We want to build a thread-laying robot for shoe uppers. It lays single yarns, one after another and in any direction, until they make up the upper, with no cutting waste. The customers are development studios at shoe brands. Each buys one machine, set up for its own yarns, and we expect to build five a year. A studio wants ten yarns ready at once, on the packages it already has: bores of 40 or 52 mm, up to 100 mm across and 240 mm long. Yarn is up to 0.6 mm thick and has to be held anywhere from 10 to 80 cN while it runs at up to 2 m/s. The tool must come back to the same spot within 0.2 mm. Going from one upper shape to another should take under ten minutes.

It has to fit a bay 1.6 m wide and weigh no more than 150 kg without its control cabinet, because it goes up in a goods lift. Our floor template has six M12 studs on a 260 mm circle. The cabinet is a separate job, and its single hose ends in a size 24B connector. Studios will want tools of their own later, so give it an ISO 9409-1-31.5-4-M5 flange and a 2 kg payload, tool included. People will lean on the table round the work, say 300 N at its front edge. Loose yarn and lint get everywhere, so nothing should snag or clog. One stop button must be able to cut everything that moves.

We're a small machine-building shop with two fitters. At five a year there's no money for steel moulds or press tools. Parts and bought-in units should stay under 50,000 euros a machine. We want to build and repair the whole thing ourselves, without depending on another robot maker's spares.

**Design reasoning**

**What the yarns, the tool and the leaning customer ask for**

- Yarn: 0.8 N at 2 m/s. A needle that carries a loop feels two legs, so 1.6 N.
- Arm: 2 kg, taken 30 mm beyond the flange with the arm stretched out level.
- Table: about 35 kg of creel, jig and yarn (an estimate) 0.32 m ahead of its support, plus 300 N at the front edge, 0.363 m ahead. That is 110 + 109 = 219 N m.

**Holding threads that have no cloth yet**

1. *Pins hold the yarn.* Gluing yarn to a sheet would leave a sheet to cut away. I use 65 headed pins, 1.6 mm thick and about 7 mm apart, round an outline. The yarn lies on 5 mm of free length under the heads.

2. *The pins stand in an exchangeable plate.* It sits on two dowels that stand 2.5 mm proud and is held by four M4 screws. Finger recesses beneath its rim let it be lifted straight off. A new shape is a new drilled plate.

3. *One needle without an eye serves all ten yarns.* An eyed needle would need rethreading or ten tools. This one sweeps sideways into a taut yarn, takes it in a neck near its tip, carries the loop over a pin, lowers it and backs out. Between neighbouring heads there are 4.1 mm, so the 2 mm needle has about 1 mm each side.

4. *Waiting yarns are parked on sprung posts.* A 2.2 N spring shuts a collar against a head. At a friction of 0.2 the two faces grip with 2 × 0.2 × 2.2 = 0.9 N, and the turn round the stem adds to that. A guarded knife at the jig's edge cuts a finished yarn. Its guard ends 2 mm below the jig's face, clear of the working yarns.

**Ten yarns in a 1.6 m bay**

5. *The creel stands still, in a fan.* Feeders on the arm would cost 10 × 123 g = 1.23 kg of the 2 kg payload for their motors alone. Five branches, 30° apart, carry two yarns each and measure about 1.36 m across the wire guides. Neighbouring branches hold their packages at two heights.

6. *Each yarn has a driven wheel.* A friction brake alone cannot take back slack when the needle returns. The 0.04 N m motor pulls 0.04 / 0.022 = 1.8 N at the yarn, against 0.8 N. At 2 m/s the wheel turns at about 870 rpm of its 3,000, so it needs no gearing. A 100 cN sensor behind the wheel closes the loop.

**Moving the needle among those yarns**

7. *A six-axis arm, not a gantry.* A gantry's legs would stand either among the yarns or outside a 1.36 m fan. The arm needs one foot and can tilt later tools. Links of 335 and 311 mm reach 646 mm from the shoulder. Catching the farthest parked yarn needs about 500 mm, so the elbow stays well bent.

8. *Strain wave reducers on every axis.* The farthest pin lies 324 mm from the waist. A planetary gearbox with 3 arcmin of play would let the needle wander 0.28 mm there, more than the whole allowance. I buy reducers as sealed units with crossed roller bearings.

9. *Torques*, with estimated link masses:

| Axis | Needed, N m | Rated / peak, N m |
|---|---|---|
| Shoulder | (7.5×0.17 + 2.8×0.41 + 2×0.56 + 1×0.65 + 2.3×0.74) × 9.81 = 58 | 67 / 110 |
| Elbow | (2.8×0.07 + 2×0.23 + 1×0.31 + 2.3×0.405) × 9.81 = 19 | 31 / 57 |
| Roll, bend | (2.3×0.095 + 1×0.02) × 9.81 = 2.3 | 7.8 / 23, 4.5 / 10 |
| Turn, load 50 mm off axis | 2×9.81×0.05 = 1.0 | 3.5 / 8 |

The waist carries no weight in torsion; its 67 / 110 N m accelerate the arm. Every axis has a brake that holds when its power is cut.

10. *Motors sit inside the joints.* Waist, shoulder, roll and turn have frameless motors behind their reducers. Elbow and bend have ordinary servos in the links, with belts, which keeps those joints narrow. Each fork has a reducer on one side and a hollow trunnion on the other. The trunnion's bearing is bonded 0.3 mm short of its seat's floor, so the reducer alone locates the joint.

**Keeping lint and loose yarn out**

11. *The harness runs inside*, through the hollow waist, the trunnions and the roll axis. Tubes keep it off the spinning shafts. Foam gaskets seal the pockets of link arm and forearm. Of the arm's own leads, only the tool's short one lies outside.

**Standing on six studs**

12. *Cast iron pedestal, 20 mm walls.* Creel, leaning, arm and a full shoulder reaction add up to about 480 N m at the floor, or 2 × 480 / (6 × 0.13) = 1.2 kN per stud.

13. *A 15 mm steel column carries the deck on two gussets.* Its 130 mm neck sees 219,000 / (130 × 15² / 6) = 45 MPa. The deck is 10 mm aluminium, to save weight.

**Making five a year without moulds**

- Arm links: sand-cast A356, hardened to T6, walls 5 to 8 mm, thicker round the waist's stop pin and slot, where the foundry sets chills, 1.1 to 1.5° draft, 2.5 mm stock on most machined faces. Milling forked links from solid would turn most of the block into chips; wooden patterns suit the price.
- Pedestal: sand-cast round one core, then milled on foot, top and pads.
- Covers, feeder shells, wheels and package holders: printed PA12, so no moulds.
- Column, gussets, deck, jig plates, cone supports: laser-cut, then drilled and tapped.
- Struts and risers: bent flat bar, 20 × 10 mm.
- Shafts, housings, trunnions, posts: turned. Rotor shafts have ground seats.
- Bought: reducers, motors, brakes, encoders, bearings, belts, sensors, connectors, jig pins.

**Putting it together, and getting back in**

1. Anchor the pedestal; fit the rear plate with its 24B connector and the battery lid.
2. Build each frameless drive on the bench, then slide it into its link as one unit.
3. Press the waist's stop pin into the turret. Build the arm from base to wrist, drawing the harness through before each joint closes. Tension the belts by the slotted motor plates, then fit the covers.
4. Fit the tool, column, connection boxes and supply board.
5. Build branches and posts on the deck; slide it onto the gussets.
6. Fit jig column, table, knife and plate.
7. Master the axes with gauge pins, push on the packages and thread up.

The encoder battery comes out on its own lid, and each feeder comes off separately once its front and board are out.

**Check against the brief**

- Shoe uppers: missed for adult sizes. The pin outline is only 136 × 138 mm, smaller than an adult's upper. Full sizes need a larger plate, the posts and knife moved out, and the whole deck set farther forward to clear the turret; reach, creel width, the column's load and weight must then be worked out again.
- Ten yarns on both core sizes: met; holders stand at least 110 mm apart for packages 100 mm across, and the wire guides about 300 mm beyond a 240 mm one.
- Yarn 0.6 mm thick: it passes the 1.8 mm eyelets and tubes. Whether the needle's neck, 0.5 mm deep, holds it is to be tested; if not, the neck must be deeper.
- 10 to 80 cN at 2 m/s: drive and sensor have the range; steadiness is to be tested, and so is the posts' grip, which at 0.9 N plus the turn round the stem is little more than 80 cN.
- 0.2 mm: to be tested.
- Shape change under ten minutes: to be tested; four screws.
- 1.6 m bay: still to be checked with the full-size jig and the side guards; the present creel takes about 1.36 m. Stretched out sideways, the arm and needle would reach 25 + 335 + 311 + 65 + 66 = 802 mm from the middle; the waist's stops hold them to 712 mm, or 739 mm in a blow at full speed, if they give no more than 5°, which is still open.
- 150 kg: to be weighed. The estimate of 120 kg leaves 30 kg for the guards with their curtain and what the larger jig adds.
- 2 kg payload: met for holding, on estimated masses and with the load centred 30 mm beyond the flange; the shoulder has the least margin, 58 against 67 N m. Acceleration is to be tested.
- ISO flange, floor circle, 24B connector: met, with four M5 threads on 31.5 mm, six 13.5 mm holes on 260 mm and a size 24B housing.
- 300 N lean: met for strength, 45 MPa in the column's neck against a yield of 235 MPa; how far the jig moves under it is to be tested. Missed for safety: whoever leans there is within the arm's reach, so the bay needs fixed guards at its sides and back, and across its front a light curtain that stops all drives before a hand gets to the arm and keeps them stopped until they are reset from outside. The curtain's distance follows from the stopping time, still to be measured, and takes floor space in front. The guards' place, height, frame and weight have to be worked out round the full-size jig and its creel.
- No snagging or clogging: to be tested. The arm's harness is enclosed, but the tool's short lead, the creel's tied cables and the feed wheels are open to yarn and lint.
- One stop: the machine's side is met, with switched rails for brakes and feeders. The cabinet must cut these and the six servo drives.
- 50,000 euros: not costed; the prices of all parts and units must be added up before release. Sand castings, printed covers and bought reducer units serve it.
- Five a year without moulds or press tools: met.
- No other robot maker's spares: met for the drives, which use general reducers, motors and bearings; a source for the two mastering cartridges is still to be settled.
- Building and repair by two fitters: to be tried on the first machine. The frameless drives come out whole, but a way to part their bonded bearings and hubs has to be worked out.

Trade-offs, and what they leave open:

- The creel stands within the arm's reach, so the controller's safe zones must protect it.
- The driven axes have software limits, and only the waist has hard stops as well, in case the controller fails. A 16 mm pin under the turret runs in a curved slot milled into the base's top, blind so that no lint falls through. The slot's ends stop it at ±60°, the controller 2° sooner; the post farthest to the side needs 33°. So arm and needle stay within 671 × sin 60° + 131 = 712 mm sideways from the middle, even with the wrist bent outward.
- A blow on those stops at full speed does damage. The stretched arm and its rotor, about 5.3 kg m² at 4.7 rad/s, bring 59 J, and the motor's push adds 10 J. Spread over 5° of give, 6.5 mm at the pin, that is 11 kN, or 11,000 / (16 × 8.4) = 82 MPa on the slot's end, as the pin's chamfer leaves 8.4 mm to bear. Leverage makes it about 130 MPa at the mouth of the pin's hole in the turret. But 11 kN is the mean: if the give is springy, the peak is twice that, and 164 and 260 MPa reach or pass the yield of cast A356-T6, about 165 MPa. So it isn't shown that the stop holds, or that the arm stops within 671 × sin 65° + 131 = 739 mm. Before release the real give must be worked out, and a crushable buffer or steel inserts added if the castings can't bear the peak. Pin, slot and reducer must be checked afterwards.
- With the tool's lead plugged in, the turn axis is held to ±60°. The round needle needs no turning.

The model that follows still lacks the guards with their curtain and the full-size jig. I won't release it for building until both are in.

design.py (build123d, millimetres) builds the pieces and their assembly, and ends with product, the parts list, where each made piece names the folder of its shop programs. Its other words: bodies: what moves as one, the first standing still; joins: how the copies of a body hold; joints: a tree, each at 0 in the pose drawn; stops: copies that meet at the end of a range; couples: gears, screws, belts and cables; springs: their two ends; cables: drawn only; order: each copy with the way it comes from, and how far; show: about six seconds of the product at work; stands: false if it is held, hung or bolted down; mounted: what a wall, door or bench holds; yearly: how many are made in a year; spec: the ratings, loads, sizes and flows of such a product; drives: what moves each axis; tools: tool points with their payload. Part 1 of 5:

FILE: design.py
"""Thread-laying robot for shoe uppers: a six-axis arm on a pedestal, a pin jig, and a creel of ten yarns with tension feeders."""

import math
from bisect import bisect
from functools import cache, partial
from itertools import accumulate
from typing import NamedTuple

from build123d import *


CUT = Mode.SUBTRACT
DRAFT, END_DRAFT, STOCK, BLEND = 1.5, 1.1, 2.5, 4  # on castings: degrees, metal left for machining, radius at the root of a pad
FIT, PRESS, SNUG, LEAD = 0.04, 0.02, 0.008, 0.5  # play of a pilot, undersize of a dowel's hole, interference of a bearing, lead-in chamfer
SMALL_SNUG, GRIND_STOCK = 0.004, 0.05  # interference of a bearing of up to 10 mm bore, metal left a side for grinding
SLIP, PRINT_FIT, FLAT = 0.05, 0.25, 0.5  # play of a dowel and in a printed hole, depth of a shaft's flat
PITCH = {2: 0.4, 2.5: 0.45, 3: 0.5, 4: 0.7, 5: 0.8, 6: 1, 8: 1.25, 10: 1.5, 12: 1.75}
CLEAR = {2: 2.4, 2.5: 2.9, 3: 3.4, 4: 4.5, 5: 5.5, 6: 6.6, 8: 9, 10: 11, 12: 13.5}
HEAD = {2: 3.8, 2.5: 4.5, 3: 5.5, 4: 7, 5: 8.5, 6: 10, 8: 13, 10: 16}  # ISO 4762
SUNK_HEAD = 2.24  # ISO 10642, in diameters

# ---- Pedestal
FLANGE_D, FLANGE_T, BARREL_D, PEDESTAL_H, PEDESTAL_WALL = 300, 20, 230, 270, 20
ANCHOR_CIRCLE, ANCHOR_SEAT, ANCHOR_L, ANCHOR_CUTTER, ANCHOR_CUTTER_R = 260, 21, 35, 90, 161  # the flats leave room for a socket of 27 mm
TOP_W, TOP_L, TOP_T = 292, 248, 20
TOP_RECESS, TOP_LEDGE, TOP_OPENING, TIE_CIRCLE = 176, (246, 260), 120, 146
SIDE_PAD, SIDE_PAD_L, SIDE_PAD_Z = 122, 140, (168, 268)
FRONT_PAD, FRONT_PAD_W, FRONT_PAD_Z = 128, 196, (162, 262)
HATCH_AT, HATCH, HATCH_FACE = (36, 105), 93, 121
HATCH_POCKET, HATCH_POCKET_R = 56, 12  # cored out behind the hatch, so that the wall stays even
REAR_PAD, REAR_Z, REAR_PLATE, REAR_WINDOW = 120, 114, (164, 112, 4), (138, 100)
REAR_SCREWS = [(x, y) for x in (-76, 76) for y in (-48, 48)]
SOCKET_AT, SOCKET_CUTOUT, SOCKET_SCREWS = (0, 30), (112, 36), [(x, y) for x in (-65, 65) for y in (-16, 16)]  # bulkhead housing of size 24B
SOCKET_FLANGE, SOCKET_INSERT, HOOD, HOOD_GLAND = (140, 43, 4), (104, 34, 6), (120, 43, 74), (30, 40, 22)  # the gland's x, diameter and length
BATTERY_AT, BATTERY_LID, BATTERY_WINDOW, BATTERY_LID_SCREWS = (18, -26), (96, 42, 4), (76, 33), [(-43, 0), (43, 0)]
BATTERY_BOARD, BATTERY_SCREWS, BATTERY_PLUG = (72, 30), [(-32, -9.5), (32, -9.5)], (16, -9)
CELL_AT = (-26, 6)  # the AA cell's holder
CELL_PEGS = [(CELL_AT[0] + 2.75, CELL_AT[1] + 6), (CELL_AT[0] + 49.25, CELL_AT[1] - 6)]
EARTH_AT, EARTH_WASHER, LUG_T, LUG_L = (0, 73), (5.3, 10, 0.6), 0.8, 13
GLAND_AT, GLAND_D = (-46, -26), 16
TRUNK_D, WRAP_PITCH, WRAP_SEAM = 28, 22, 2
JUNCTION_AT, JUNCTION, JUNCTION_SCREWS = (-10, 209), (96, 76, 23), [(-40, 0), (40, 0)]

WAIST_Z, SHOULDER_UP, SHOULDER_OUT = 410, 145, 25
LINK_L, ELBOW_OFFSET, ROLL_X, FOREARM_L, TURN_X, FLANGE_X = 335, 25, 147, 163, 57, 65
YAW, LEAN, FOLD, BEND = -26, 9, 68, 103
RANGES = {"waist": (-60, 60), "shoulder": (-120, 120), "elbow": (-110, 150), "roll": (-185, 185), "bend": (-120, 120), "turn": (-360, 360)}
GAP = 1.5  # between a fork's cheek and the link in it

# Skins: rows of x along the link, y0 to y1 in the arm's plane, z0 to z1 along the joints' axes, and the section's fullness
TURRET_ROWS = ((-152, -125, 75, -100, 100, 2), (-140, -124, 75, -100, 100, 2), (-118, -103, 72, -97, 97, 2.5), (-95, -84, 70, -94, 94, 3.4),
               (-60, -73, 69, -92, 92, 4.8), (-20, -69, 69, -92, 92, 5.5), (0, -69, 69, -92, 92, 5.5))
LINK_ROWS = ((0, -62, 62, -52, 52, 6), (10, -62, 62, -52, 52, 6), (45, -55, 55, -47, 47, 5), (76, -47, 47, -41, 41, 4), (108, -45, 45, -41, 41, 3.8),
             (127, -46, 46, -51, 51, 4), (143, -47, 47, -74, 74, 4.8), (161, -49, 49, -88, 88, 5.5), (190, -50, 50, -92, 92, 5.5), (LINK_L, -53, 53, -92, 92, 5.5))
ELBOW_ROWS = ((0, -67, 53, -54, 54, 5), (8, -67, 53, -54, 54, 5), (30, -67, 45, -52, 52, 5), (52, -67, 31, -48, 48, 4.5), (80, -66, 21, -43, 43, 3.2),
              (115, -66, 17, -41, 41, 2.3), (147, -65, 15, -41, 41, 2))
FOREARM_ROWS = ((-7, -40, 40, -41, 41, 2), (10, -40, 40, -41, 42, 2.2), (28, -38, 38, -46, 52, 3.4), (48, -37, 37, -53, 63, 5), (100, -36, 36, -55, 67, 6),
                (FOREARM_L, -35, 35, -55, 67, 6))
WRIST_ROWS = ((-39, -9, 9, -8, 8, 2.4), (-38, -17, 17, -15, 15, 2.4), (-35, -25, 25, -22, 22, 2.5), (-29, -31, 31, -27, 27, 2.6), (-18, -34, 34, -29, 29, 2.7),
              (5, -35, 35, -30, 30, 2.9), (38, -34, 34, -30.5, 30.5, 3.4))
WRIST_ROOM_ROWS = ((-34, -9, 9, -8, 8, 2.4), (-31, -19, 19, -16, 16, 2.4), (-25, -26, 26, -22, 22, 2.6), (-15, -29, 29, -24, 24, 2.7), (22, -29, 29, -25, 25, 3))

BASE_H, BASE_D, BASE_WALL, BASE_FOOT = 136, 212, 8, (286, 216, 14)
BASE_BOLTS, BASE_DOWELS, BASE_SEAT = [(x, y) for x in (-122, 122) for y in (-85, 85)], [(-124, 0), (124, 0)], 12
SKIRT = 3  # how far a link's pilot reaches over the output that carries it
WAIST_STOP, WAIST_STOP_R, WAIST_STOP_PROUD, WAIST_SLOT = (16, 40), 75, 11, (17, 12)  # the stop pin under the turret, and the width and depth of its slot in the base

TURRET_SIDE, TURRET_STEP, TURRET_FLOOR, TURRET_SOLE, TURRET_WALL, WELL_D = 68, -95, -100, 12, 7, 72
TURRET_SCREWS = [(61, 0), (21, 57), (21, -57), (-45, 56), (-45, -56)]
LID_SCREWS = [(-20, 42), (20, 42)]
SHOULDER_FACE, HUB_PILOT, HUB_D, HUB_CIRCLE, HUB_FLANGE, HUB_T, HUB_SKIRT = 76, 97, 113, 105, 5, 6, 12

LINK_BARREL, LINK_CHEEK, LINK_SIDE, LINK_FLOOR, LINK_WALL = 42, 45, 75, 54, 6
LINK_CROTCH = [(257, -8), (257, 16), (199, 60), (420, 60), (420, -60), (237, -60)]
LINK_POCKET = (161, 37.5, 39)  # lower end, half width there, radius at the elbow
LINK_SCREWS = [(x, way * y) for x, y in ((375, 18.5), (330, 44), (280, 43), (195, 41.5)) for way in (1, -1)]
ELBOW_SIDE, ELBOW_FACE, ELBOW_NOSE, ELBOW_WALL, ELBOW_BOSS = LINK_CHEEK - GAP, 41, 143, 6, (88, -26, 47)
ELBOW_RING = 12  # the ring in the nose that the roll drive is screwed to

FORK_CHEEK, FORK_CROTCH, FORK_SIDES, FORK_FLOORS, FORK_SOLE, FORK_WALL, FORK_OPENING = 32.5, 103, (53, -45), (40, -39), 8, 5, 50
FORK_POCKET, FORK_COVER_END = (50, 25.5, 24), 44
FORK_SCREWS = [(191, 0), *((x, way * y) for x, y in ((173, 26.5), (125, 28.5), (88, 28.5), (54, 28.5)) for way in (1, -1))]
FORK_PORTS, FORK_SMALL_PORTS, FORK_LID_SCREWS = [(37, -20), (37, 20)], [(37, 7 * (k - 1.5)) for k in range(4)], [(-30, 0), (30, 0)]
WRIST_SIDE, WRIST_BARREL_D, WRIST_FACE, WRIST_RING_D, WRIST_NOSE = FORK_CHEEK - GAP, 64, 29, 60, 47.8
WRIST_LEAD, WRIST_SOCKET, WRIST_PLUG = (14, -8), (7, 30, 37), (7, 8, 11)  # x and z of the tool's socket, its diameter and ends, and its angled plug
NOSE_RING_T, NOTCH_W, NOTCH_DEEP = 8, 5, 3
SOLE = 6  # wall between an output and the heads of its screws
COVER_WALL, COVER_SEAT, COVER_LIP = 2.5, 3.5, 1.5
GASKET_T, GASKET_ROOM, GASKET_BAND = 2, 1.35, (0.4, 4.5)  # closed-cell foam, squeezed by a third; its edges from the pocket's
ISO_FLANGE = (40, 20, 6, 31.5)  # ISO 9409-1-31.5-4-M5: outside, recess, its depth, bolt circle

# Mastering. At elbow and bend a gauge pin goes through a cartridge on the fork into a reamed hole of the inner link.
GAUGES = {"elbow": (53, 57, 90), "bend": (38, 24, 60)}  # the cartridge's radius and angle on its fork, and the joint's angle at which the pin drops
GAUGE_PIN, GAUGE_THREAD, GAUGE_LUG, GAUGE_LUG_H = 3, 6, 11, 10
# At 0 of the other four axes a thicker pin lies in a groove or hole of both links
ZERO_PIN, ZERO_DEEP, WAIST_ZERO, SHOULDER_ZERO, ROLL_ZERO = 5, 8, 101, (37, -37), 40.5


class Gear(NamedTuple):
    """A flat strain wave reducer unit with crossed roller bearing and lip seals. Its output face is z = 0."""
    size: int
    ratio: int
    case: float
    case_circle: float
    case_screw: float
    case_count: int
    sunk: float  # depth of the counterbores in its case
    out: float
    out_circle: float
    out_screw: float
    out_count: int
    length: float
    proud: float  # how far the output stands out of the case
    wave: float
    seat: float  # bore of the wave generator, or its input shaft
    grams: int
    recess: float = 0  # the pilot for a motor on its back
    tie: tuple = ()  # the two screws that hold that motor: diameter, length, depth of their heads


class Motor(NamedTuple):
    """A frameless motor with its housing, end shield, seal, two bearings, brake and encoder, behind a reducer."""
    gear: Gear
    watts: int
    stator: float
    rotor: float
    stack: float
    turns: tuple  # the end windings' inside diameter, and their length at each end
    nest: float  # how far the front bearing's boss reaches in under them
    body: float
    flange: float
    seal: float
    front: int
    rear: int
    bore: float
    brake: float
    circle: float
    screw: float
    outlet: tuple  # the block that its leads leave: half width, inner and outer radius, and its ends from the encoder's face
    grams: int


class Servo(NamedTuple):
    """A servo motor with brake and encoder, its slotted plate and its belt to a reducer."""
    gear: Gear
    watts: int
    width: float
    length: float
    pilot: float
    circle: float
    screw: float
    shaft: float
    x: float  # along its link
    z: float  # of the plate's seat
    plate: tuple  # behind and ahead of the shaft, half width, thickness
    slots: tuple  # ahead of the shaft, to each side, screw
    centres: float
    pulley_z: float
    teeth: int
    pitch: float
    belt: float
    plug: tuple  # on its back
    grams: int


class Trunnion(NamedTuple):
    """The hollow pin on the idle side of a fork."""
    bearing: int
    pilot: float
    wall: float
    flange: float
    flange_t: float
    circle: float
    screw: float
    count: int
    bore: float


BEARINGS = {688: (8, 16, 5), 6800: (10, 19, 5), 6804: (20, 32, 7), 6805: (25, 37, 7), 6806: (30, 42, 7), 6807: (35, 47, 7), 6810: (50, 65, 7)}
MAIN_GEAR = Gear(25, 100, 96, 87, 4, 8, 4.5, 76, 60, 5, 8, 32, 13, 50, 36, 1350, 52, (3, 20, 6))
ELBOW_GEAR = Gear(20, 100, 80, 72, 3, 8, 0, 60, 48, 4, 8, 29, 10, 32, 10, 800)
ROLL_GEAR = Gear(17, 80, 70, 63, 3, 6, 0, 50, 40, 4, 6, 26, 8, 33, 26, 520, 42, (2.5, 16, 6))
BEND_GEAR = Gear(11, 80, 50, 44, 2.5, 6, 0, 36, 28, 3, 4, 20, 9, 18, 5, 220)
TURN_GEAR = BEND_GEAR._replace(ratio=50, seat=11, recess=24, tie=(2, 10, 4))
MAIN = Motor(MAIN_GEAR, 400, 70, 46, 22, (56, 5), 5, 77, 8, 4.5, 6807, 6806, 25, 66, 58, 3, (6, 24, 32, -7, -15), 1050)
ROLL = Motor(ROLL_GEAR, 100, 48, 30, 18, (33, 4), 0, 55, 5, 5, 6805, 6804, 16, 48, 41, 2.5, (5, 16, 23, -7, -14), 450)
TURN = Motor(TURN_GEAR, 30, 32, 16, 18, (19, 3), 0, 37, 4, 4, 6800, 688, 0, 30, 23, 2, (4.5, 9.5, 17.8, 0, -10), 200)
ELBOW_SERVO = Servo(ELBOW_GEAR, 200, 60, 96, 50, 70, 4, 11, 197, 52, (33, 56, 35.5, 4), (46, 24, 5), 138, 74, 30, 3, 9, (0, -14), 1250)
BEND_SERVO = Servo(BEND_GEAR, 50, 38, 82, 30, 45, 3, 8, 75, 47, (22, 40, 23.5, 3), (32, 16, 3), 88, 52.5, 24, 2, 6, (5, 10.5), 520)
BIG_TRUNNION = Trunnion(6810, 66, 6, 80, 4, 73, 3, 4, 40)
SMALL_TRUNNION = Trunnion(6805, 38, 4.5, 49, 3.5, 44, 2.5, 4, 19)
HARNESS_TIES = {"Wide": (21, 10.5, 10), "Narrow": (12, 9, 7.5)}  # the loop, and the height of its middle over the floor
SERVO_PLUG, COUPLING = (22, 16, 9), (24, 19, 10)
COUPLINGS_AT = {"shoulder": (-47, 30, -TURRET_SIDE), "roll": (245, 25, -LINK_FLOOR), "turn": (116, -11, FORK_FLOORS[1])}  # under the cable covers
BRAKE_L, ENCODER_L, DISC_PLAY, CORD, WAVE_TOP = 14, 7, 0.25, 1.5, -9
SPIGOT, BACK_WALL, BACK_BOSS, WINDING_GAP, CLOSE_FIT = 2, 5.5, 3, 2, 0.02  # of a motor's end shield and housing
TUBE_LIP, TUBE_PLAY, TUBE_BORE_LESS = 2.5, 0.4, 2.5  # of the cable tube in a rotor shaft
TRUNNION_PLAY = 0.3  # a trunnion finds its place on its bearing before it is screwed tight

# ---- Tool: z runs on from the flange, x points forward
ADAPTER_D, ADAPTER_T, ADAPTER_SCREWS = 46, 12, [(1.5, 0), (8.5, 0)]
BRACKET_DOWEL, DOWELS_PROUD = [(-4.5, 0)], 5  # it and the flange's dowel locate the bracket
BRACKET_W, BRACKET_X, BRACKET_T, BRACKET_LEG = 12, (-8, 33), 12, 5
CLAMP_Z, CLAMP_L, PAD_T, PAD_SLIT, CLAMP_T = 38, 29, 7, 0.6, 3
CLAMP_SCREWS = [(x, y) for x in (-3, 3) for y in (-10, 0, 10)]
NEEDLE_D, NEEDLE_Z = 2, (26, 66)
NEEDLE_FOOT, NECK_D, NECK_L = 0.6, 1, 1.6
TOOL_SENSOR_AT, LEAD_NOTCH, PLUG_NOSE = (20.5, 19), (-20.3, -8.5), 4

# ---- Column, deck and jig
CREEL_Y, DECK_Z, DECK_T, DECK_R, DECK_TAIL_W = -250, 495, 10, 256, 150
COLUMN_T, COLUMN_W, COLUMN_NECK_W, COLUMN_Z = 15, 206, 130, (158, 270, 308)
COLUMN_BOLTS = [(x, z) for x in (-60, 60) for z in (200, 245)]
GUSSET_X, GUSSET_T, GUSSET_L, GUSSET_H, GUSSET_TOE = 56, 12, 205, 150, 22
GUSSET_BACK_SCREWS, GUSSET_TOP_SCREWS = (25, 125), (25, 110, 190)
HUB_AT, HUB_SIZE, HUB_SCREWS = [(-59, 224), (59, 224)], (46, 86, 16), [(x, y) for x in (-12, 12) for y in (-34, 34)]
HUB_PORTS = [(x, y) for y in (21, 7, -7, -21) for x in (-12, 12)]
PLUG_L = 16
BUS_AT, BUS_SIZE, BUS_SCREWS, BUS_PORTS = [(-12.5, 231), (12.5, 231)], (24, 126, 18), [(0, -57), (0, 57)], [(0, y) for y in (42, 28, 14, 0, -14, -28, -42)]
BUS_PATCHES, BUS_SUPPLY = {"#8cc63e plastic": ((0, 5), (1, 5)), "#e6d98a plastic": ((0, 1), (1, 4))}, (1, 1)  # box and port: EtherCAT and 24 V from box to box, and the 24 V inlet
SUPPLY_INLETS = (-7.5, 8.5)  # x of the supply board's terminals for 24 V and RS-485
SUPPLY_Z, SUPPLY_TIE_Z, SUPPLY_SIZE, SUPPLY_SCREWS = 398, 342, (92, 92, 30), [(x, y) for x in (-41, 41) for y in (-41, 41)]
SUPPLY_PORTS = [(5.7 * (k - 4.5), 25 - 22 * (k % 2)) for k in range(10)]  # a keyed socket for each feeder
SUPPLY_BOARD, SUPPLY_BOARD_SCREWS, STANDOFF_L = (70, 76), [(x, y) for x in (-31, 31) for y in (-34, 34)], 6
JIG_D, JIG_COLUMN_D, JIG_COLUMN_L, JIG_COLUMN_CIRCLE, TABLE_T, CARRIER_T, JIG_T, TABLE_FLAT = 196, 56, 72, 36, 10, 8, 10, 90
JIG_SCREWS, JIG_DOWELS, COLUMN_DOWELS = [(-80, -25), (80, -25), (-45, 78), (45, 78)], [(-72, 0), (72, 0)], [(-17, -10), (17, -10)]
JIG_DOWEL, JIG_DOWEL_PROUD, COLUMN_DOWEL_PROUD = (6, 20), 2.5, 9  # the plate's dowels are too short to wedge
FINGER_D, FINGERS = 36, [(-104, 0), (104, 0)]  # recesses for lifting the plate, in line with its dowels
PIN_D, PIN_L, PIN_HEAD, PIN_FREE = 1.6, 10, (2.8, 1), 5  # round head rivets DIN 660: the yarn lies on the free length under the head
PIN_PITCH, TOE, HEEL = 7, (0, -140, 34), (74, 64, 14)  # corners and their radii
YARN_D, LAY_Z, CARRY_Z = 0.6, 1.8, 19  # the needle's point over the plate as it lays, and as it carries the yarn over the pins
KNIFE_BLOCK, KNIFE_BLOCK_SCREWS, KNIFE_SCREWS, KNIFE_W, KNIFE_T = (84, 15, 10), [(-30, 0), (30, 0)], [(-5, 0), (5, 0)], 18, 1
KNIFE_EDGE, KNIFE_BEVEL, GUARD_T, GUARD_PROUD, GUARD_SLOT = 17, 20, 3, 4, 3  # edge and guard stay under the jig's face, clear of every working yarn

POST_D, POST_L, POST_FLATS, POST_FLAT_Z, POST_STUD, POST_SPRING, POST_COLLAR, POST_STEM = 18, 79, 15, (8, 22), 9, 14, 6, 7
POST_HEAD, POST_FINS = (16, 17), 4
COLLAR_D, COLLAR_LAND, COLLAR_LEAD, COLLAR_SLEEVE, COLLAR_TRAVEL = 17, 9.6, 10, 10, 2  # the flat that grips, and the degrees of the lead-in round it
POST_RINGS = [(240, (7.5, 22.5, 37.5, 52.5, 67.5)), (167, (44, 76))]

# ---- Creel: in a branch x runs outward from the jig's centre, y across it and z up
BRANCHES = (-60, -30, 0, 30, 60)
BAR_W, BAR_T, RISER_BEND, STRUT_BEND, SLOPE = 20, 10, 15, 20, 38
ROOT_R, ROOT_SCREWS, RUN_Z, SPACER_T = 175, (190, 228), DECK_Z - DECK_T - BAR_T / 2, 13
STRUT_KNEE, STRUT_L = (332, RUN_Z - BAR_T - SPACER_T), 466
RISER_R, RISER_KNEE_Z, RISER_TOP_L, FEEDER_BAR_AT = 327, 664, 92, 84
TIP_BLOCK, TIP_SCREWS, WIRE_D, WIRE_Y, WIRE_SCREW_X = (28, 20, 7), (-21, -7), 2.5, 4.5, -14
WIRE_BENDS = ((30, 28), (52, 62), (20, 90), (0, -180), (0, 90), (12, 0))  # straight, then a bend of so many degrees
WIRE_R = 4
SUPPORT_Y, SUPPORT_KNEE, SUPPORT_SLOPE, SUPPORT_SCREWS, BRACE_AT = -21, 274, 45, (186, 214), 112
CONES_AT = {"Short": 169, "Long": 240}  # down the support to the crossplate's middle
CROSSPLATE, CROSSPLATE_SCREWS, CONE_Y = (40, 176, 6), (-11, 11), 64
HOLDER_D, HOLDER_T, HOLDER_L, HOLDER_STEM, WASHER = 62, 4, 102, 14, (6.4, 12, 1.6)
LEAF_SPAN, LEAF_SPREAD, LEAF_T, LEAF_PRESS = 44, 48, 1.5, 0.6  # the leaves of a cone spring, their width in degrees: a core pulls off with about 5 N
SENSOR_Z, SENSOR_BLOCK_H, SENSOR_BLOCK_R, SENSOR_WING, SENSOR_FORK, SENSOR_SCREWS = 644, 35, (295, 302, 336), 38, (13.5, 16), (-7, 7)
SENSOR_SIZE, SENSOR_R, TUBE_AT, TUBE_L = (16, 9, 8), 318, (301, 19), 26
TUBE_Z, SIGHT_D = -28.5, 3  # a guide tube's foot below the block's middle, and the hole through which the sensor sees the yarn
TIES_Z = (505, 548, 590)

# Yarn packages, from the left: core, its colour, yarn
CORES = {"cone": (40, 46, 108), "tube": (40, 50, 238), "sleeve": (52, 57, 170)}  # bore, outside, length
YARNS = {"Black yarn": ("cone", 88, "#2a2428", 390), "Pink yarn": ("tube", 70, "#dcb2c8", 450), "Thin coral yarn": ("cone", 80, "#fb4a5c", 300),
         "Pearl yarn": ("sleeve", 75, "#ecd8dc", 320), "Coral yarn": ("cone", 98, "#fb4a5c", 520), "Lilac yarn": ("tube", 68, "#cdb6d4", 420),
         "White yarn": ("cone", 95, "#d8c8dc", 490)}
PACKAGES = [("Orange core", "Black yarn"), ("Navy core", "Pink yarn"), ("Yellow core", "Thin coral yarn"), ("Card core", "Pearl yarn"),
            ("Yellow core", "Coral yarn"), ("Blue core", "Lilac yarn"), ("Red core", "White yarn"), ("Card core", "Pearl yarn"),
            ("Green core", "White yarn"), ("Card core", "Pearl yarn")]

# ---- Feeder: the wheel's axis is z, the pod lies toward -x, the back that meets the bar is z = 0
FEEDER_BAR, FEEDER_BAR_SCREWS, FEEDER_MOUNT_X, FEEDER_MOUNT_SCREWS = (16, 84, 10), (-5.5, 5.5), -52, (-4, 4)
FEEDER_R, POD_R, POD_X, PIVOT_X, FEEDER_WALL = 33, 22, -76, 36, 2
FEEDER_SPLIT, FEEDER_FACE, POD_FACE, HUMP, DISH_D, DISH_Z = 15, 27, 41, 29, 54, 21
POD_SCREWS, FEEDER_LEAD_X, PEG_X = [(POD_X, -17.5), (POD_X, 17.5)], -70, -44
FEEDER_BOARD, FEEDER_BOARD_AT, FEEDER_BOARD_Z, FEEDER_BOARD_SCREWS = (62, 29), -59, 8, [(-27.5, 0), (27.5, -11)]
FEED_MOTOR, FEED_SHAFT, FEED_MOTOR_SCREWS = (32, 34), 4, [(0, -10), (0, 10)]
WHEEL_D, WHEEL_Z, WHEEL_VANES, LENS_X, LENS, DISPLAY = 46, (24, 41), 12, -62, (18, 9), (13, 26, 3)
INLET_L, INLET_W, INLET_T, INLET_BRAKE_D, INLET_EYE_X, INLET_EYE_Z = 40, 8, 5, 9, 52, 8
YARN_Z, POD_EYE_X, FEEDER_SEAT = WHEEL_Z[0] + 8, 20.3, 4
GROOVES_Z, GROOVE, SEPARATOR_X, SEPARATOR = (FEEDER_FACE + INLET_EYE_Z, YARN_Z), (1.5, 1.3), -31, (3, 12)  # the grooves' depth and half width
INLET_TILTS = (30, 25, 20, 5, 16, 12, 12, 38, 8, -12)  # above level, as each is set


# ======== Sketching and cutting helpers


def ring(d, count, start=0.5):
    """Points evenly round a circle, the first start steps past the x axis."""
    return [(d / 2 * math.cos(a), d / 2 * math.sin(a)) for a in (2 * math.pi * (k + start) / count for k in range(count))]


def shifted(points, x, y=0):
    return [(u + x, v + y) for u, v in points]


def slant(start, length, degrees):
    return start[0] + length * math.cos(math.radians(degrees)), start[1] + length * math.sin(math.radians(degrees))


def facing(way, at):
    """The plane of a face that looks along way ("+X" to "-Z") at that coordinate."""
    normal = Vector(*(float(way[0] + "1") * (way[1] == axis) for axis in "XYZ"))
    return Plane(Vector(*(at * (way[1] == axis) for axis in "XYZ")), x_dir=(0, 1, 0) if way[1] == "X" else (1, 0, 0), z_dir=normal)


def seen(way, points):
    """Points given by the piece's other two coordinates, in their order, as they lie on that face."""
    plane = facing(way, 0)
    spots = [plane.to_local_coords(Vector(*{"X": (0, u, v), "Y": (u, 0, v), "Z": (u, v, 0)}[way[1]])) for u, v in points]
    return [(spot.X, spot.Y) for spot in spots]


def chamfered(profile):
    """A lathe profile's corners (r, z); a third number is a chamfer there."""
    out = []
    for before, here, after in zip(profile[-1:] + profile, profile, profile[1:] + profile[:1]):
        toward = lambda p: tuple(h + (q - h) * here[2] / math.dist(p[:2], here[:2]) for h, q in zip(here[:2], p))
        out += [toward(before), toward(after)] if len(here) > 2 else [here]
    return out


def outline(points):
    """A polygon; a third number rounds that corner."""
    with BuildSketch() as sketch:
        corners = [p[:2] for p in points]
        turn = sum(a[0] * b[1] - b[0] * a[1] for a, b in zip(corners, corners[1:] + corners[:1]))
        Polygon(*(corners if turn > 0 else corners[::-1]), align=None)
        for x, y, radius in (p for p in points if len(p) > 2):
            fillet(sketch.vertices().sort_by_distance((x, y, 0))[0], radius)
    return sketch.sketch


def panel(x0, x1, y0, y1, r=0):
    return outline([(x, y, r)[:3 if r else 2] for x, y in ((x0, y0), (x1, y0), (x1, y1), (x0, y1))])


def tile(size, r=0, at=(0, 0)):
    return panel(at[0] - size[0] / 2, at[0] + size[0] / 2, at[1] - size[1] / 2, at[1] + size[1] / 2, r)


def discs(d, points=((0, 0),)):
    with BuildSketch() as sketch:
        with Locations(*points):
            Circle(d / 2)
    return sketch.sketch


def pad(sketch, z0, z1, mode=Mode.ADD, on=Plane.XY, taper=0):
    """Extrudes a sketch from z0 to z1 above a plane."""
    extrude(on.offset(z0) * sketch, abs(z1 - z0), dir=on.z_dir * math.copysign(1, z1 - z0), taper=taper, mode=mode)


def revolved(profile, mode=Mode.ADD, on=Plane.XZ):
    """Revolves a lathe profile about the plane's y axis."""
    revolve(on * outline(chamfered(list(profile))), Axis(on.origin, on.y_dir), mode=mode)


def sleeve(bore, d, z0, z1):
    return [(bore / 2, z0), (d / 2, z0), (d / 2, z1), (bore / 2, z1)]


def slab(x0=-500, x1=500, z0=-500, z1=500):
    return Solid.make_box(x1 - x0, 1000, z1 - z0, Plane((x0, -500, z0)))


class Cut(NamedTuple):
    """A machined feature, at each of some points on a plane that looks out of the metal.
    face: all above the plane within a rectangle d, deep being the stock; pocket: a rectangle d = (length, width, radius);
    seat: a bored fit; bore: a milled round; drill, ream, tap; sink: a countersunk hole for a screw d."""
    kind: str
    plane: Plane
    at: list
    d: float | tuple
    deep: float
    lead: float = 0  # chamfer at its mouth
    cored: float = 0  # the hole that is there already


def cut(kind, way, level, at, d, deep, lead=0, cored=0):
    return Cut(kind, facing(way, level), seen(way, at), d, deep, lead, cored)


def drilled(feature):
    """The drill that a hole starts with, and how deep its full diameter goes."""
    kind, _, _, d, deep, *_ = feature
    return {"tap": lambda: (d - PITCH[d], deep + 2 * PITCH[d]), "ream": lambda: (round(d - 0.2, 1), deep + 1), "sink": lambda: (CLEAR[d], deep), "drill": lambda: (d, deep)}[kind]()


def cutter(feature):
    """What a feature takes away, under its point."""
    kind, _, _, d, deep, lead, _ = feature
    if kind == "face":
        return Solid.make_box(d[0], d[1], 60, Plane((-d[0] / 2, -d[1] / 2, 0)))
    if kind == "pocket":
        face = Face.make_rect(d[0], d[1])
        return Solid.extrude(face.fillet_2d(d[2], face.vertices()), (0, 0, -deep))
    if kind in ("seat", "bore"):
        wall = [(d / 2, -deep), (0, -deep)]
    else:
        drill, depth = drilled(feature)
        wall = [(d / 2, -deep), (drill / 2, -deep)] * (kind in ("tap", "ream")) + [(drill / 2, -depth), (0, -depth - drill / 2 * math.tan(math.radians(20)))]
    r, lead = wall[0][0], (SUNK_HEAD * d - CLEAR[d]) / 2 if kind == "sink" else lead
    corners = [(0, 0), (r + lead, 0), *[(r, -lead)] * bool(lead), *wall]
    return Solid.revolve(Face(Wire.make_polygon([(x, 0, z) for x, z in corners])), 360, Axis.Z)


def machine(features):
    """Cuts the features from the part that is being built."""
    for feature in features:
        tool = cutter(feature)
        add([feature.plane.location * Pos(*point) * tool for point in feature.at], mode=CUT)


# ======== Sculpted skins


def quarter(x, y, half, high, n, lean):
    """A quarter of a link's outline at x, from the parting line to the crown. n: 2 is an ellipse, 6 nearly square."""
    turns = [k * math.pi / 400 for k in range(201)]
    rise = [math.sin(t) ** (2 / n) for t in turns]
    fine = [Vector(x, y + (half - lean * r) * max(round(math.cos(t), 12), 0) ** (2 / n), high * r) for t, r in zip(turns, rise)]
    run = [0, *accumulate((b - a).length for a, b in zip(fine, fine[1:]))]
    spots = [(bisect(run, s := run[-1] * k / 8) - 1, s) for k in range(1, 8)]
    points = [fine[0], *(fine[i] + (fine[i + 1] - fine[i]) * ((s - run[i]) / (run[i + 1] - run[i])) for i, s in spots), fine[-1]]
    ways = [Vector(0, -lean, high).normalized(), Vector(0, -half, 0).normalized()]
    return Edge.make_spline(points, [w * (run[-1] / 8) for w in ways], parameters=list(range(9)), scale=False)


def section(x, y0, y1, z0, z1, n, draft):
    """A link's outline across X. Both halves lean in from the parting plane z = 0 by the draft."""
    y, half, slope = (y0 + y1) / 2, (y1 - y0) / 2, math.tan(math.radians(draft))
    return Wire([quarter(x, y, way * half, high, n, way * slope * abs(high)) for way, high in ((1, z1), (-1, z1), (-1, z0), (1, z0))])


def even(rows):
    """Rows at even steps, on curves that pass through the given ones and never overshoot them."""
    steps = [math.hypot(b[0] - a[0], max(abs(v - u) for u, v in zip(a[1:5], b[1:5]))) for a, b in zip(rows, rows[1:])]
    rates = [[(v - u) / h for u, v in zip(a, b)] for a, b, h in zip(rows, rows[1:], steps)]
    slopes = [rates[0], *([2 * p * q / (p + q) if p * q > 0 else 0 for p, q in zip(a, b)] for a, b in zip(rates, rates[1:])), rates[-1]]
    out, count = [], min(max(round(sum(steps) / 12), 14), 30)
    for i in range(count):
        s, k = i * sum(steps) / (count - 1), 0
        while k < len(steps) - 1 and s > steps[k]:
            s, k = s - steps[k], k + 1
        t, h = s / steps[k], steps[k]
        out.append([(1 + 2 * t) * (1 - t) ** 2 * a + t * (1 - t) ** 2 * h * p + t * t * (3 - 2 * t) * b + t * t * (t - 1) * h * q
                    for a, b, p, q in zip(rows[k], rows[k + 1], slopes[k], slopes[k + 1])])
    return out


@cache
def skin(rows, barrels=(), wall=0, draft=DRAFT):
    """A smooth solid along X through rows (x, y0, y1, z0, z1, n), less wall all round.
    barrels: the ends (0, -1) that close as the barrel of a joint, turned about Z; other ends are square."""
    rows = even([(x, y0 + wall, y1 - wall, z0 + wall, z1 - wall, n) for x, y0, y1, z0, z1, n in rows])
    lofted = Solid.make_loft([section(*row, draft) for row in rows])
    faces = [face for face in lofted.faces() if face.geom_type != GeomType.PLANE]
    for end in (0, -1):
        cap, (x, y0, y1, *_) = lofted.faces().filter_by(GeomType.PLANE).sort_by(Axis.X)[end], rows[end]
        pivot = Axis((x, (y0 + y1) / 2, 0), (0, 0, -1 if end else 1))
        faces += [Face.revolve(edge, 180, pivot) for edge in cap.edges() if edge.center().Y > pivot.position.Y] if end in barrels else [cap]
    return Solid(Shell(faces)).fix()


# ======== Standard parts


@cache
def cap_screw(d, length):
    """ISO 4762."""
    with BuildPart() as screw:
        revolved([(0, -length), (d / 2, -length, d / 10), (d / 2, 0), (HEAD[d] / 2, 0), (HEAD[d] / 2, d, d / 10), (0, d)])
        hexagon(0.8 * d, d, 0.45 * d, CUT)
    return screw.part


@cache
def sunk_screw(d, length):
    """ISO 10642."""
    with BuildPart() as screw:
        revolved([(0, -length), (d / 2, -length, d / 10), (d / 2, -(SUNK_HEAD - 1) * d / 2), (SUNK_HEAD * d / 2, 0), (0, 0)])
        hexagon(0.62 * d, 0, -0.44 * d, CUT)
    return screw.part


@cache
def button_screw(d, length):
    """ISO 7380."""
    head, high = {3: 5.7, 4: 7.6, 6: 10.5}[d] / 2, 0.55 * d
    with BuildPart() as screw:
        revolved([(0, -length), (d / 2, -length, d / 10), (d / 2, 0), (head, 0), (head, 0.15 * high), (0.9 * head, 0.4 * high), (0.42 * head, high), (0, high)])
        hexagon(0.62 * d, high, 0.3 * high, CUT)
    return screw.part


@cache
def tapping_screw(d, length):
    with BuildPart() as screw:
        revolved([(0, -length), (0.1 * d, -length), (d / 2, 0.8 * d - length), (d / 2, 0), (0.95 * d, 0), (0.95 * d, 0.83 * d, 0.3 * d), (0, 0.83 * d)])
        pad(tile((d, d / 4)), 0.83 * d, 0.35 * d, CUT)
    return screw.part


@cache
def set_screw(d, length):
    """ISO 4026."""
    with BuildPart() as screw:
        revolved([(0, -length), (d / 2, -length, 0.12 * d), (d / 2, 0), (0, 0)])
        hexagon(d / 2, 0, -d / 2, CUT)
    return screw.part


def anchor_stud():
    """As far as it stands out of the floor."""
    with BuildPart() as stud:
        revolved([(0, -ANCHOR_L), (6, -ANCHOR_L), (6, 0, 1), (0, 0)])
    return stud.part


def anchor_nut():
    """ISO 4032 M12."""
    with BuildPart() as nut:
        hexagon(18, 0, 10.8)
        revolved([(6, 0), (11, 0, 2), (11, 10.8, 2), (6, 10.8)], Mode.INTERSECT)
    return nut.part


def hexagon(across, z0, z1, mode=Mode.ADD):
    pad(outline(ring(across / math.cos(math.pi / 6), 6, 0)), z0, z1, mode)


@cache
def dowel(d, length):
    """ISO 2338."""
    with BuildPart() as pin:
        revolved([(0, 0), (d / 2, 0, d / 10), (d / 2, length, d / 10), (0, length)])
    return pin.part


def jig_pin():
    """DIN 660."""
    with BuildPart() as pin:
        with BuildSketch(Plane.XZ):
            with BuildLine():
                Polyline((0, PIN_HEAD[1]), (0, -PIN_L), (PIN_D / 2, -PIN_L), (PIN_D / 2, 0), (PIN_HEAD[0] / 2, 0))
                TangentArc((0, PIN_HEAD[1]), (PIN_HEAD[0] / 2, 0), tangent=(1, 0))
            make_face()
        revolve(axis=Axis.Z)
    return pin.part


@cache
def plain_ring(bore, d, length):
    with BuildPart() as part:
        revolved(sleeve(bore, d, 0, length))
    return part.part


def grommet(hole, wall):
    r = hole / 2
    with BuildPart() as bush:
        revolved([(r - 1, -1, LEAD), (r + 2, -1), (r + 2, 0), (r, 0), (r, wall), (r + 2, wall), (r + 2, wall + 1), (r - 1, wall + 1, LEAD)])
    return bush.part


def bearing_rings(number):
    """Outside of the inner ring, and inside of the outer ring."""
    bore, d, _ = BEARINGS[number]
    return bore + 0.32 * (d - bore), d - 0.32 * (d - bore)


def inner_ring(number):
    return plain_ring(BEARINGS[number][0], bearing_rings(number)[0], BEARINGS[number][2])


def outer_ring(number):
    """With its balls and shields."""
    (_, d, width), (inner, outer) = BEARINGS[number], bearing_rings(number)
    with BuildPart() as part:
        revolved([(outer / 2, 0), (d / 2, 0), (d / 2, width), (outer / 2, width), (outer / 2, width - 0.3), (inner / 2 + 0.05, width - 0.3), (inner / 2 + 0.05, 0.3), (outer / 2, 0.3)])
    return part.part


def o_ring_bore(gear):
    return gear.recess + 2 if gear.recess else gear.out + 1


def o_ring(gear):
    with BuildPart() as seal:
        Torus((o_ring_bore(gear) + CORD) / 2, CORD / 2)
    return seal.part


# ======== Drives; all of this is hidden by the covers


def case_holes(gear):
    return ring(gear.case_circle, gear.case_count)


def out_holes(gear):
    return ring(gear.out_circle, gear.out_count, 0 if gear.out_count == 4 else 0.5)


def out_thread(gear):
    return min(12, gear.length - 10)


def tie_holes(gear):
    return ring(gear.case_circle, 2, 0)


def reducer_case(gear):
    """Circular spline and outer race. A belt-driven unit seals at its shoulder, the others against their motor's end shield."""
    inner, back = gear.out / 2 + 0.05, -gear.length
    groove = (back, back + 0.8 * CORD) if gear.recess else (-gear.proud, -gear.proud - 0.8 * CORD)
    with BuildPart() as case:
        revolved([(inner, -gear.proud), (gear.case / 2, -gear.proud, LEAD), (gear.case / 2, back, LEAD), (gear.wave / 2 + 0.05, back), (gear.wave / 2 + 0.05, back + 4), (inner, back + 4)])
        revolved(sleeve(o_ring_bore(gear) - 0.2, o_ring_bore(gear) + 2 * CORD + 0.6, *groove), CUT)
        pad(discs(CLEAR[gear.case_screw], case_holes(gear)), 0, back, CUT)
        if gear.sunk:
            pad(discs(HEAD[gear.case_screw] + 0.5, case_holes(gear)), 0, -gear.proud - gear.sunk, CUT)
        if gear.recess:
            pad(discs(gear.recess), back, back + SPIGOT + 0.3, CUT)
            pad(discs(CLEAR[gear.tie[0]], tie_holes(gear)), 0, back, CUT)
            pad(discs(HEAD[gear.tie[0]] + 0.5, tie_holes(gear)), 0, -gear.proud - gear.tie[2], CUT)
    return case.part


def output_recess(gear):
    return gear.seat + 6


def reducer_output(gear):
    """Flexspline and inner race."""
    bore, recess, cup, back = gear.seat / 2 + 1.5, output_recess(gear) / 2, gear.wave / 2 + 0.05, 4.05 - gear.length
    with BuildPart() as output:
        revolved([(recess, 0), (gear.out / 2, 0, LEAD), (gear.out / 2, back), (cup, back), (cup, WAVE_TOP + 0.05), (bore, WAVE_TOP + 0.05), (bore, -TUBE_LIP), (recess, -TUBE_LIP)])
        pad(discs(gear.out_screw, out_holes(gear)), 0, -out_thread(gear), CUT)
    return output.part


def hub_flat(bore, z0, z1):
    """The flat in a hub's bore, which lies on its shaft's."""
    pad(discs(bore + 1) & panel((bore + FIT) / 2 - FLAT, bore, -bore, bore), z0, z1)


def wave_end(gear):
    return SPIGOT + 0.5 - gear.length


def wave_generator(gear):
    with BuildPart() as wave:
        revolved([(gear.seat / 2, WAVE_TOP, 0.3), (gear.wave / 2, WAVE_TOP), (gear.wave / 2, wave_end(gear)), (gear.seat / 2, wave_end(gear))])
        hub_flat(gear.seat, WAVE_TOP - 2, wave_end(gear))
    return wave.part


def pulley_width(servo):
    return servo.belt + 3


def flatted(d, z0, z1, mode=Mode.ADD):
    """A shaft or bore with a flat toward +x."""
    with BuildSketch() as section:
        Circle(d / 2)
        with Locations((d - FLAT, 0)):
            Rectangle(d, d, mode=CUT)
    pad(section.sketch, z0, z1, mode)


def input_shaft(servo, face):
    """The wave generator of a belt-driven unit whose output face lies at that z in its link."""
    gear = servo.gear
    with BuildPart() as wave:
        revolved([(0, WAVE_TOP), (gear.wave / 2, WAVE_TOP), (gear.wave / 2, -gear.length), (gear.seat / 2 + 1.5, -gear.length), (gear.seat / 2 + 1.5, face - servo.pulley_z), (0, face - servo.pulley_z)])
        flatted(gear.seat, face - servo.pulley_z, face - servo.pulley_z - pulley_width(servo))
    return wave.part


class Levels(NamedTuple):
    """Along a drive: the back of the front bearing and of the end shield's plate, both ends of the iron, both faces of the housing's back wall,
    and the backs of brake and encoder."""
    bearing: float
    shield: float
    front: float
    iron: float
    wall: float
    back: float
    brake: float
    end: float


def levels(motor):
    winding = motor.turns[1] + WINDING_GAP
    return Levels(*accumulate([SPIGOT - motor.gear.length - motor.seal - BEARINGS[motor.front][2], motor.nest, -winding, -motor.stack, -winding, -BACK_WALL, -BRAKE_L, -ENCODER_L]))


def motor_seat(motor):
    """How far behind the output face the housing's flange lies on its link."""
    return motor.gear.length + motor.flange


def motor_pilots(motor):
    """Diameters: of the housing's mouth for the end shield, of its boss for the brake, and of the shoulders on each side of the rear bearing's outer ring."""
    return motor.stator + 1.5, BEARINGS[motor.rear][1] + 3, math.ceil(bearing_rings(motor.rear)[1])


def stator_lead(motor):
    """Its place, and the diameter of its three wires in their sleeve."""
    return (0, -motor.circle / 2), motor.screw + 0.5


def housing_profile(motor):
    """The rear bearing's outer ring is bonded, and shut in between the lip and the brake."""
    z, (mouth, boss, lip), (_, ring_d, width), front = levels(motor), motor_pilots(motor), BEARINGS[motor.rear], -motor.gear.length
    flange, bore, seat, end = (motor.gear.case - 0.01) / 2, (motor.stator + FIT) / 2, (ring_d + CLOSE_FIT) / 2, z.back - BACK_BOSS
    return [(mouth / 2, front, LEAD), (flange, front, LEAD), (flange, -motor_seat(motor), LEAD), (motor.body / 2, -motor_seat(motor)), (motor.body / 2, z.back, LEAD),
            (boss / 2, z.back), (boss / 2, end, 0.3), (seat, end, 0.3), (seat, end + width), (lip / 2, end + width), (lip / 2, z.wall), (bore - 0.5, z.wall), (bore - 0.5, z.iron),
            (bore, z.iron), (bore, z.shield, 0.3), (mouth / 2, z.shield)]


def housing_cuts(motor):
    gear, back, (lead, lead_d) = motor.gear, levels(motor).back, stator_lead(motor)
    return [cut("drill", "+Z", -gear.length, case_holes(gear), CLEAR[gear.case_screw], motor.flange + 0.5),
            cut("tap", "+Z", -gear.length, tie_holes(gear), gear.tie[0], motor.flange + 2 * PITCH[gear.tie[0]]),
            cut("tap", "-Z", back, ring(motor.circle, 4), motor.screw, BACK_WALL + 2 * PITCH[motor.screw]), cut("drill", "-Z", back, [lead], lead_d + 0.5, BACK_WALL + 0.5)]


def motor_housing(motor):
    with BuildPart() as housing:
        revolved(housing_profile(motor))
        machine(housing_cuts(motor))
    return housing.part


def shield_profile(motor):
    z, back = levels(motor), -motor.gear.length
    bore, spigot, rim = ((d + way * CLOSE_FIT) / 2 for d, way in ((BEARINGS[motor.front][1], 1), (motor.gear.recess, -1), (motor_pilots(motor)[0], -1)))
    return [(bore, back + SPIGOT, LEAD), (spigot, back + SPIGOT, LEAD), (spigot, back), (rim, back), (rim, z.shield, 0.2),
            *[(spigot, z.shield), (spigot, z.bearing, LEAD)] * bool(motor.nest), (bore, z.bearing, LEAD)]


def end_shield(motor):
    """Centres the motor and its front bearing on the reducer, and with the shaft seal keeps the grease in."""
    with BuildPart() as shield:
        revolved(shield_profile(motor))
    return shield.part


def shaft_seal(motor):
    """Its back lies on the front bearing's outer ring at z = 0."""
    lip, outside, foot = BEARINGS[motor.front][0] / 2, BEARINGS[motor.front][1] / 2 + CLOSE_FIT, bearing_rings(motor.front)[1] / 2
    with BuildPart() as seal:
        revolved([(foot, 0), (outside, 0, 0.3), (outside, motor.seal), (lip + 1, motor.seal), (lip, motor.seal - 1), (lip, motor.seal - 1.5), (lip + 1, 0.5), (foot, 0.5)])
    return seal.part


def k5(number):
    """The middle of that bearing's seat on a shaft."""
    bore = BEARINGS[number][0]
    return bore + (SNUG if bore > 10 else SMALL_SNUG)


def shaft_seats(motor):
    """Diameter, from and to: the seats of the wave generator, of seal and front bearing, and of the rear bearing. They are ground in one holding."""
    z, wave = levels(motor), wave_end(motor.gear)
    return [(motor.gear.seat - FIT, WAVE_TOP, wave), (k5(motor.front), wave, z.front), (k5(motor.rear), z.back - BACK_BOSS + BEARINGS[motor.rear][2], z.back - BACK_BOSS + 0.5)]


def shaft_profile(motor, stock=0):
    """Collar, wave generator, seal and front bearing (k5), magnet ring, rear bearing (k5), brake hub and encoder disc. All but seal and bearings are bonded.
    stock: what is left a side on the ground seats."""
    z, seats, front, rear = levels(motor), shaft_seats(motor), BEARINGS[motor.front][0], BEARINGS[motor.rear][0]
    wave_seat, front_seat, rear_seat = ((d + 2 * stock, end) for d, _, end in seats)
    steps = [(motor.gear.seat + 2, WAVE_TOP), wave_seat, front_seat, (front - 1 - FIT, seats[2][1]), rear_seat, (rear - 1 - FIT, z.brake - 1), (rear - 2 - FIT, z.end)]
    starts = [WAVE_TOP + 2.5, *(level for _, level in steps)]
    return [(motor.bore / 2, starts[0]), *(corner for (d, level), start in zip(steps, starts) for corner in ((d / 2, start), (d / 2, level, 0.2))), (motor.bore / 2, z.end)]

def shaft_cuts(motor):
    """The flats that drive the wave generator and the brake's hub."""
    z = levels(motor)
    return [cut("pocket", "+X", d / 2, [(0, (z0 + z1) / 2)], (20, z0 - z1, 3), FLAT)
            for d, z0, z1 in ((motor.gear.seat, WAVE_TOP - 1, wave_end(motor.gear)), (disc_sizes(motor, "brake")[0], z.back - BACK_BOSS - 1, z.brake - 2))]


def rotor_shaft(motor):
    with BuildPart() as shaft:
        revolved(shaft_profile(motor))
        machine(shaft_cuts(motor))
    return shaft.part


def stator(motor):
    """The iron, from z = 0, and its end windings."""
    with BuildPart() as wound:
        revolved(sleeve(motor.rotor + 1, motor.stator, 0, motor.stack))
        revolved(sleeve(motor.turns[0], motor.stator - 2 * WINDING_GAP, -motor.turns[1], motor.stack + motor.turns[1]))
    return wound.part


def magnet_ring(motor):
    return plain_ring(BEARINGS[motor.front][0] - 1, motor.rotor, motor.stack)


def disc_sizes(motor, unit):
    """Bore, disc and the hub's two ends, of the brake or the encoder. The brake's hub holds the rear bearing's inner ring on its shoulder."""
    journal, disc = BEARINGS[motor.rear][0], motor.circle - 2 * motor.screw - 2
    return (journal - 1, disc, 1.5 - BRAKE_L, -BACK_BOSS) if unit == "brake" else (journal - 2, disc, -ENCODER_L, -1)


def unit_disc(motor, unit):
    bore, disc, low, high = disc_sizes(motor, unit)
    with BuildPart() as hub:
        revolved(sleeve(bore, bore + 3, low, high))
        revolved(sleeve(bore, disc, (low + high) / 2 - 1, (low + high) / 2 + 1))
        if unit == "brake":
            hub_flat(bore, high - 2, low)
    return hub.part


def unit_body(motor, unit):
    """A spring-applied brake's magnet body, centred on the housing's boss, or the encoder's head, centred in the brake, with the outlet of all the drive's leads."""
    (bore, disc, low, high), (_, boss, lip), (lead, lead_d) = disc_sizes(motor, unit), motor_pilots(motor), stator_lead(motor)
    length, room = BRAKE_L if unit == "brake" else ENCODER_L, 1 + DISC_PLAY
    with BuildPart() as body:
        if unit == "brake":
            pad(discs(motor.brake), 0, -length)
            pad(discs(boss + CLOSE_FIT), 0, -BACK_BOSS, CUT)
            pad(discs(lip), 0, -length, CUT)
        else:
            half, inner, outer, *ends = motor.outlet
            pad(discs(motor.circle + 2.6 * motor.screw), 0, -length)
            pad(discs(lip - CLOSE_FIT), 0, 1)
            pad(panel(-half, half, -outer, -inner, 1), *ends)
            pad(discs(bore + 3 + 2 * DISC_PLAY), 1, -length, CUT)
        pad(discs(disc + 2 * DISC_PLAY), (low + high) / 2 - room, (low + high) / 2 + room, CUT)
        pad(discs(CLEAR[motor.screw], ring(motor.circle, 4)), 0, -length, CUT)
        pad(discs(lead_d + 0.5, [lead]), 0, -length, CUT)
    return body.part


def tube_profile(motor):
    lip, outside, inside, end = output_recess(motor.gear) / 2 - 0.05, motor.bore / 2 - TUBE_PLAY, (motor.bore - TUBE_BORE_LESS) / 2, levels(motor).end - 1
    return [(inside, 0, 0.6), (lip, 0), (lip, -TUBE_LIP), (outside, -TUBE_LIP), (outside, end), (inside, end, 0.4)]


def cable_tube(motor):
    """Keeps the harness off the spinning shaft. Its lip is shut in between the output and the next link."""
    with BuildPart() as tube:
        revolved(tube_profile(motor))
    return tube.part


def make_main_motor_housing():
    return motor_housing(MAIN)


def make_roll_motor_housing():
    return motor_housing(ROLL)


def make_turn_motor_housing():
    return motor_housing(TURN)


def make_main_end_shield():
    return end_shield(MAIN)


def make_roll_end_shield():
    return end_shield(ROLL)


def make_turn_end_shield():
    return end_shield(TURN)


def make_main_rotor_shaft():
    return rotor_shaft(MAIN)


def make_roll_rotor_shaft():
    return rotor_shaft(ROLL)


def make_turn_rotor_shaft():
    return rotor_shaft(TURN)


def make_waist_cable_tube():
    return cable_tube(MAIN)


def make_roll_cable_tube():
    return cable_tube(ROLL)


def servo_case(servo):
    """Flange face at z = 0. Its keyed, angled plug is on its back, in the pocket under the cable cover."""
    with BuildPart() as case:
        pad(tile((servo.width, servo.width), servo.width / 10), 0, -servo.length)
        pad(discs(servo.pilot), 0, 2.5)
        pad(tile(SERVO_PLUG, 2, servo.plug), -servo.length, -servo.length - SERVO_PLUG[2])
        revolved(servo_rotor_profile(servo, 0.05, 2.5), CUT)
        pad(discs(servo.screw, ring(servo.circle, 4)), 0, -10, CUT)
    return case.part


def servo_rotor_profile(servo, play, top):
    shaft, core, back = servo.shaft / 2 + 1.5 + play, servo.width / 4 + play, 0.4 * servo.length - servo.length - play
    return [(0, top), (shaft, top), (shaft, -8 + play), (core, -8 + play), (core, back), (0, back)]


def servo_rotor(servo):
    shoulder = servo.pulley_z - servo.z
    with BuildPart() as rotor:
        revolved(servo_rotor_profile(servo, 0, shoulder))
        flatted(servo.shaft, shoulder, shoulder + pulley_width(servo))
    return rotor.part


def servo_slots(servo):
    return [(servo.slots[0], way * servo.slots[1]) for way in (-1, 1)]


def servo_plate(servo):
    """A spring balance in the hole at its tail pulls the belt taut while the screws in its slots are tightened."""
    behind, ahead, half, thickness = servo.plate
    with BuildPart() as plate:
        with BuildSketch():
            add(panel(-behind, ahead, -half, half, half / 5))
            Circle(servo.pilot / 2 + 0.1, mode=CUT)
            add(discs(CLEAR[servo.screw], ring(servo.circle, 4)), mode=CUT)
            add(discs(thickness, [(-(behind + servo.pilot / 2) / 2, 0)]), mode=CUT)
            with Locations(*servo_slots(servo)):
                SlotCenterToCenter(3, CLEAR[servo.slots[2]], mode=CUT)
        extrude(amount=thickness)
    return plate.part


def make_elbow_motor_plate():
    return servo_plate(ELBOW_SERVO)


def make_bend_motor_plate():
    return servo_plate(BEND_SERVO)


def pulley_radius(servo):
    return servo.teeth * servo.pitch / 2 / math.pi - 0.127 * servo.pitch


def pulley(servo, bore, flanged):
    """HTD 3M or GT2, with a set screw on the shaft's flat. Only the motor's has flanges: the belt slides onto the other from the side."""
    r, width = pulley_radius(servo), pulley_width(servo)
    with BuildPart() as wheel:
        pad(discs(2 * r), 0, width)
        pad(discs(0.6 * servo.pitch, ring(2 * r - 0.2 * servo.pitch, servo.teeth)), 0, width, CUT)
        for z in (0, width - 1) * flanged:
            pad(discs(2 * r + 4), z, z + 1)
        pad(discs(bore), 0, width, CUT)
        pad(discs(3, [(0, width / 2)]), 0, r + 1, CUT, Plane.YZ)
    return wheel.part


def belt(servo):
    with BuildPart() as band:
        with BuildSketch():
            with Locations((servo.centres / 2, 0)):
                SlotCenterToCenter(servo.centres, 2 * pulley_radius(servo) + 0.8 * servo.pitch)
                SlotCenterToCenter(servo.centres, 2 * pulley_radius(servo), mode=CUT)
        extrude(amount=servo.belt)
    return band.part


def bearing_stop(pin):
    """The outer ring stands a little off its own shoulder, so that the reducer alone locates the joint."""
    return pin.wall + GAP - TRUNNION_PLAY


def trunnion_profile(pin):
    """The face that lies on the cheek is z = 0, and the journal points to +z."""
    (journal, _, width), shoulder = BEARINGS[pin.bearing], bearing_rings(pin.bearing)[0] / 2 - 0.2
    pilot, end = (pin.pilot - TRUNNION_PLAY) / 2, bearing_stop(pin) + width
    return [(pin.bore / 2, -pin.flange_t, 1), (pin.flange / 2, -pin.flange_t, LEAD), (pin.flange / 2, 0), (pilot, 0), (pilot, pin.wall, LEAD), (shoulder, pin.wall),
            (shoulder, bearing_stop(pin)), ((journal + SNUG) / 2, bearing_stop(pin)), ((journal + SNUG) / 2, end, LEAD), (pin.bore / 2, end, 1)]


def trunnion_cuts(pin):
    return [cut("drill", "-Z", -pin.flange_t, ring(pin.circle, pin.count), CLEAR[pin.screw], pin.flange_t + 0.3)]


def trunnion(pin):
    with BuildPart() as part:
        revolved(trunnion_profile(pin))
        machine(trunnion_cuts(pin))
    return part.part


def trunnion_length(pin):
    return pin.flange_t + bearing_stop(pin) + BEARINGS[pin.bearing][2]


def make_big_grommet():
    return grommet(BIG_TRUNNION.bore, trunnion_length(BIG_TRUNNION))


def make_small_grommet():
    return grommet(SMALL_TRUNNION.bore, trunnion_length(SMALL_TRUNNION))


def make_big_trunnion():
    return trunnion(BIG_TRUNNION)


def make_small_trunnion():
    return trunnion(SMALL_TRUNNION)


HUB_PROFILE = [(0, HUB_T), (46, HUB_T, LEAD), (46, TURRET_SIDE + HUB_FLANGE - SHOULDER_FACE), (HUB_D / 2, TURRET_SIDE + HUB_FLANGE - SHOULDER_FACE, LEAD),
               (HUB_D / 2, TURRET_SIDE - SHOULDER_FACE), ((HUB_PILOT - FIT) / 2, TURRET_SIDE - SHOULDER_FACE), ((HUB_PILOT - FIT) / 2, -HUB_SKIRT, LEAD),
               ((MAIN_GEAR.out + FIT) / 2, -HUB_SKIRT, LEAD), ((MAIN_GEAR.out + FIT) / 2, 0), (0, 0)]
HUB_CUTS = [cut("drill", "+Z", HUB_T, out_holes(MAIN_GEAR), CLEAR[MAIN_GEAR.out_screw], HUB_T + 0.5),
            cut("drill", "+Z", TURRET_SIDE + HUB_FLANGE - SHOULDER_FACE, ring(HUB_CIRCLE, 8), CLEAR[4], HUB_FLANGE + 0.5)]


def make_shoulder_hub():
    """Ties the shoulder reducer's output to the turret's cheek."""
    with BuildPart() as hub:
        revolved(HUB_PROFILE)
        machine(HUB_CUTS)
    return hub.part


# ======== The arm's castings: each is a blank less its cores, then machined


def motor_cuts(motor, way, mouth, face, centre):
    """The recess that takes a drive whose output face lies at face, the hole for its motor, and its threads."""
    gear, sign = motor.gear, float(way[0] + "1")
    floor = face - sign * motor_seat(motor)
    return [cut("seat", way, mouth, [centre], gear.case + FIT, abs(mouth - floor), LEAD, motor.body - 4),
            cut("bore", way, floor, [centre], motor.body + 1, 14, 0, motor.body - 4),
            cut("tap", way, floor, shifted(case_holes(gear), *centre), gear.case_screw, 2.5 * gear.case_screw + 2)]


def bearing_cuts(pin, side):
    """The seat of the idle bearing in the inner link: a slip fit, for retaining compound."""
    _, d, width = BEARINGS[pin.bearing]
    return [cut("seat", "-Z", -side, [(0, 0)], d + FIT, width, LEAD, d - 10), cut("bore", "-Z", width - side, [(0, 0)], idle_opening(pin), 5, 0, d - 10)]


def idle_opening(pin):
    return math.ceil(2 * bearing_rings(pin.bearing)[1] + 1) / 2


def idle_cuts(pin, side, cheek, x):
    """The trunnion's seat in the cheek whose inner face lies at -cheek."""
    seat = -cheek - pin.wall
    return [cut("bore", "-Z", side, [(x, 0)], pin.flange + 1, seat - side, 0, pin.pilot - 5), cut("seat", "-Z", seat, [(x, 0)], pin.pilot, pin.wall + 1, LEAD, pin.pilot - 5),
            cut("tap", "-Z", seat, shifted(ring(pin.circle, pin.count), x), pin.screw, pin.wall + 2 * PITCH[pin.screw])]
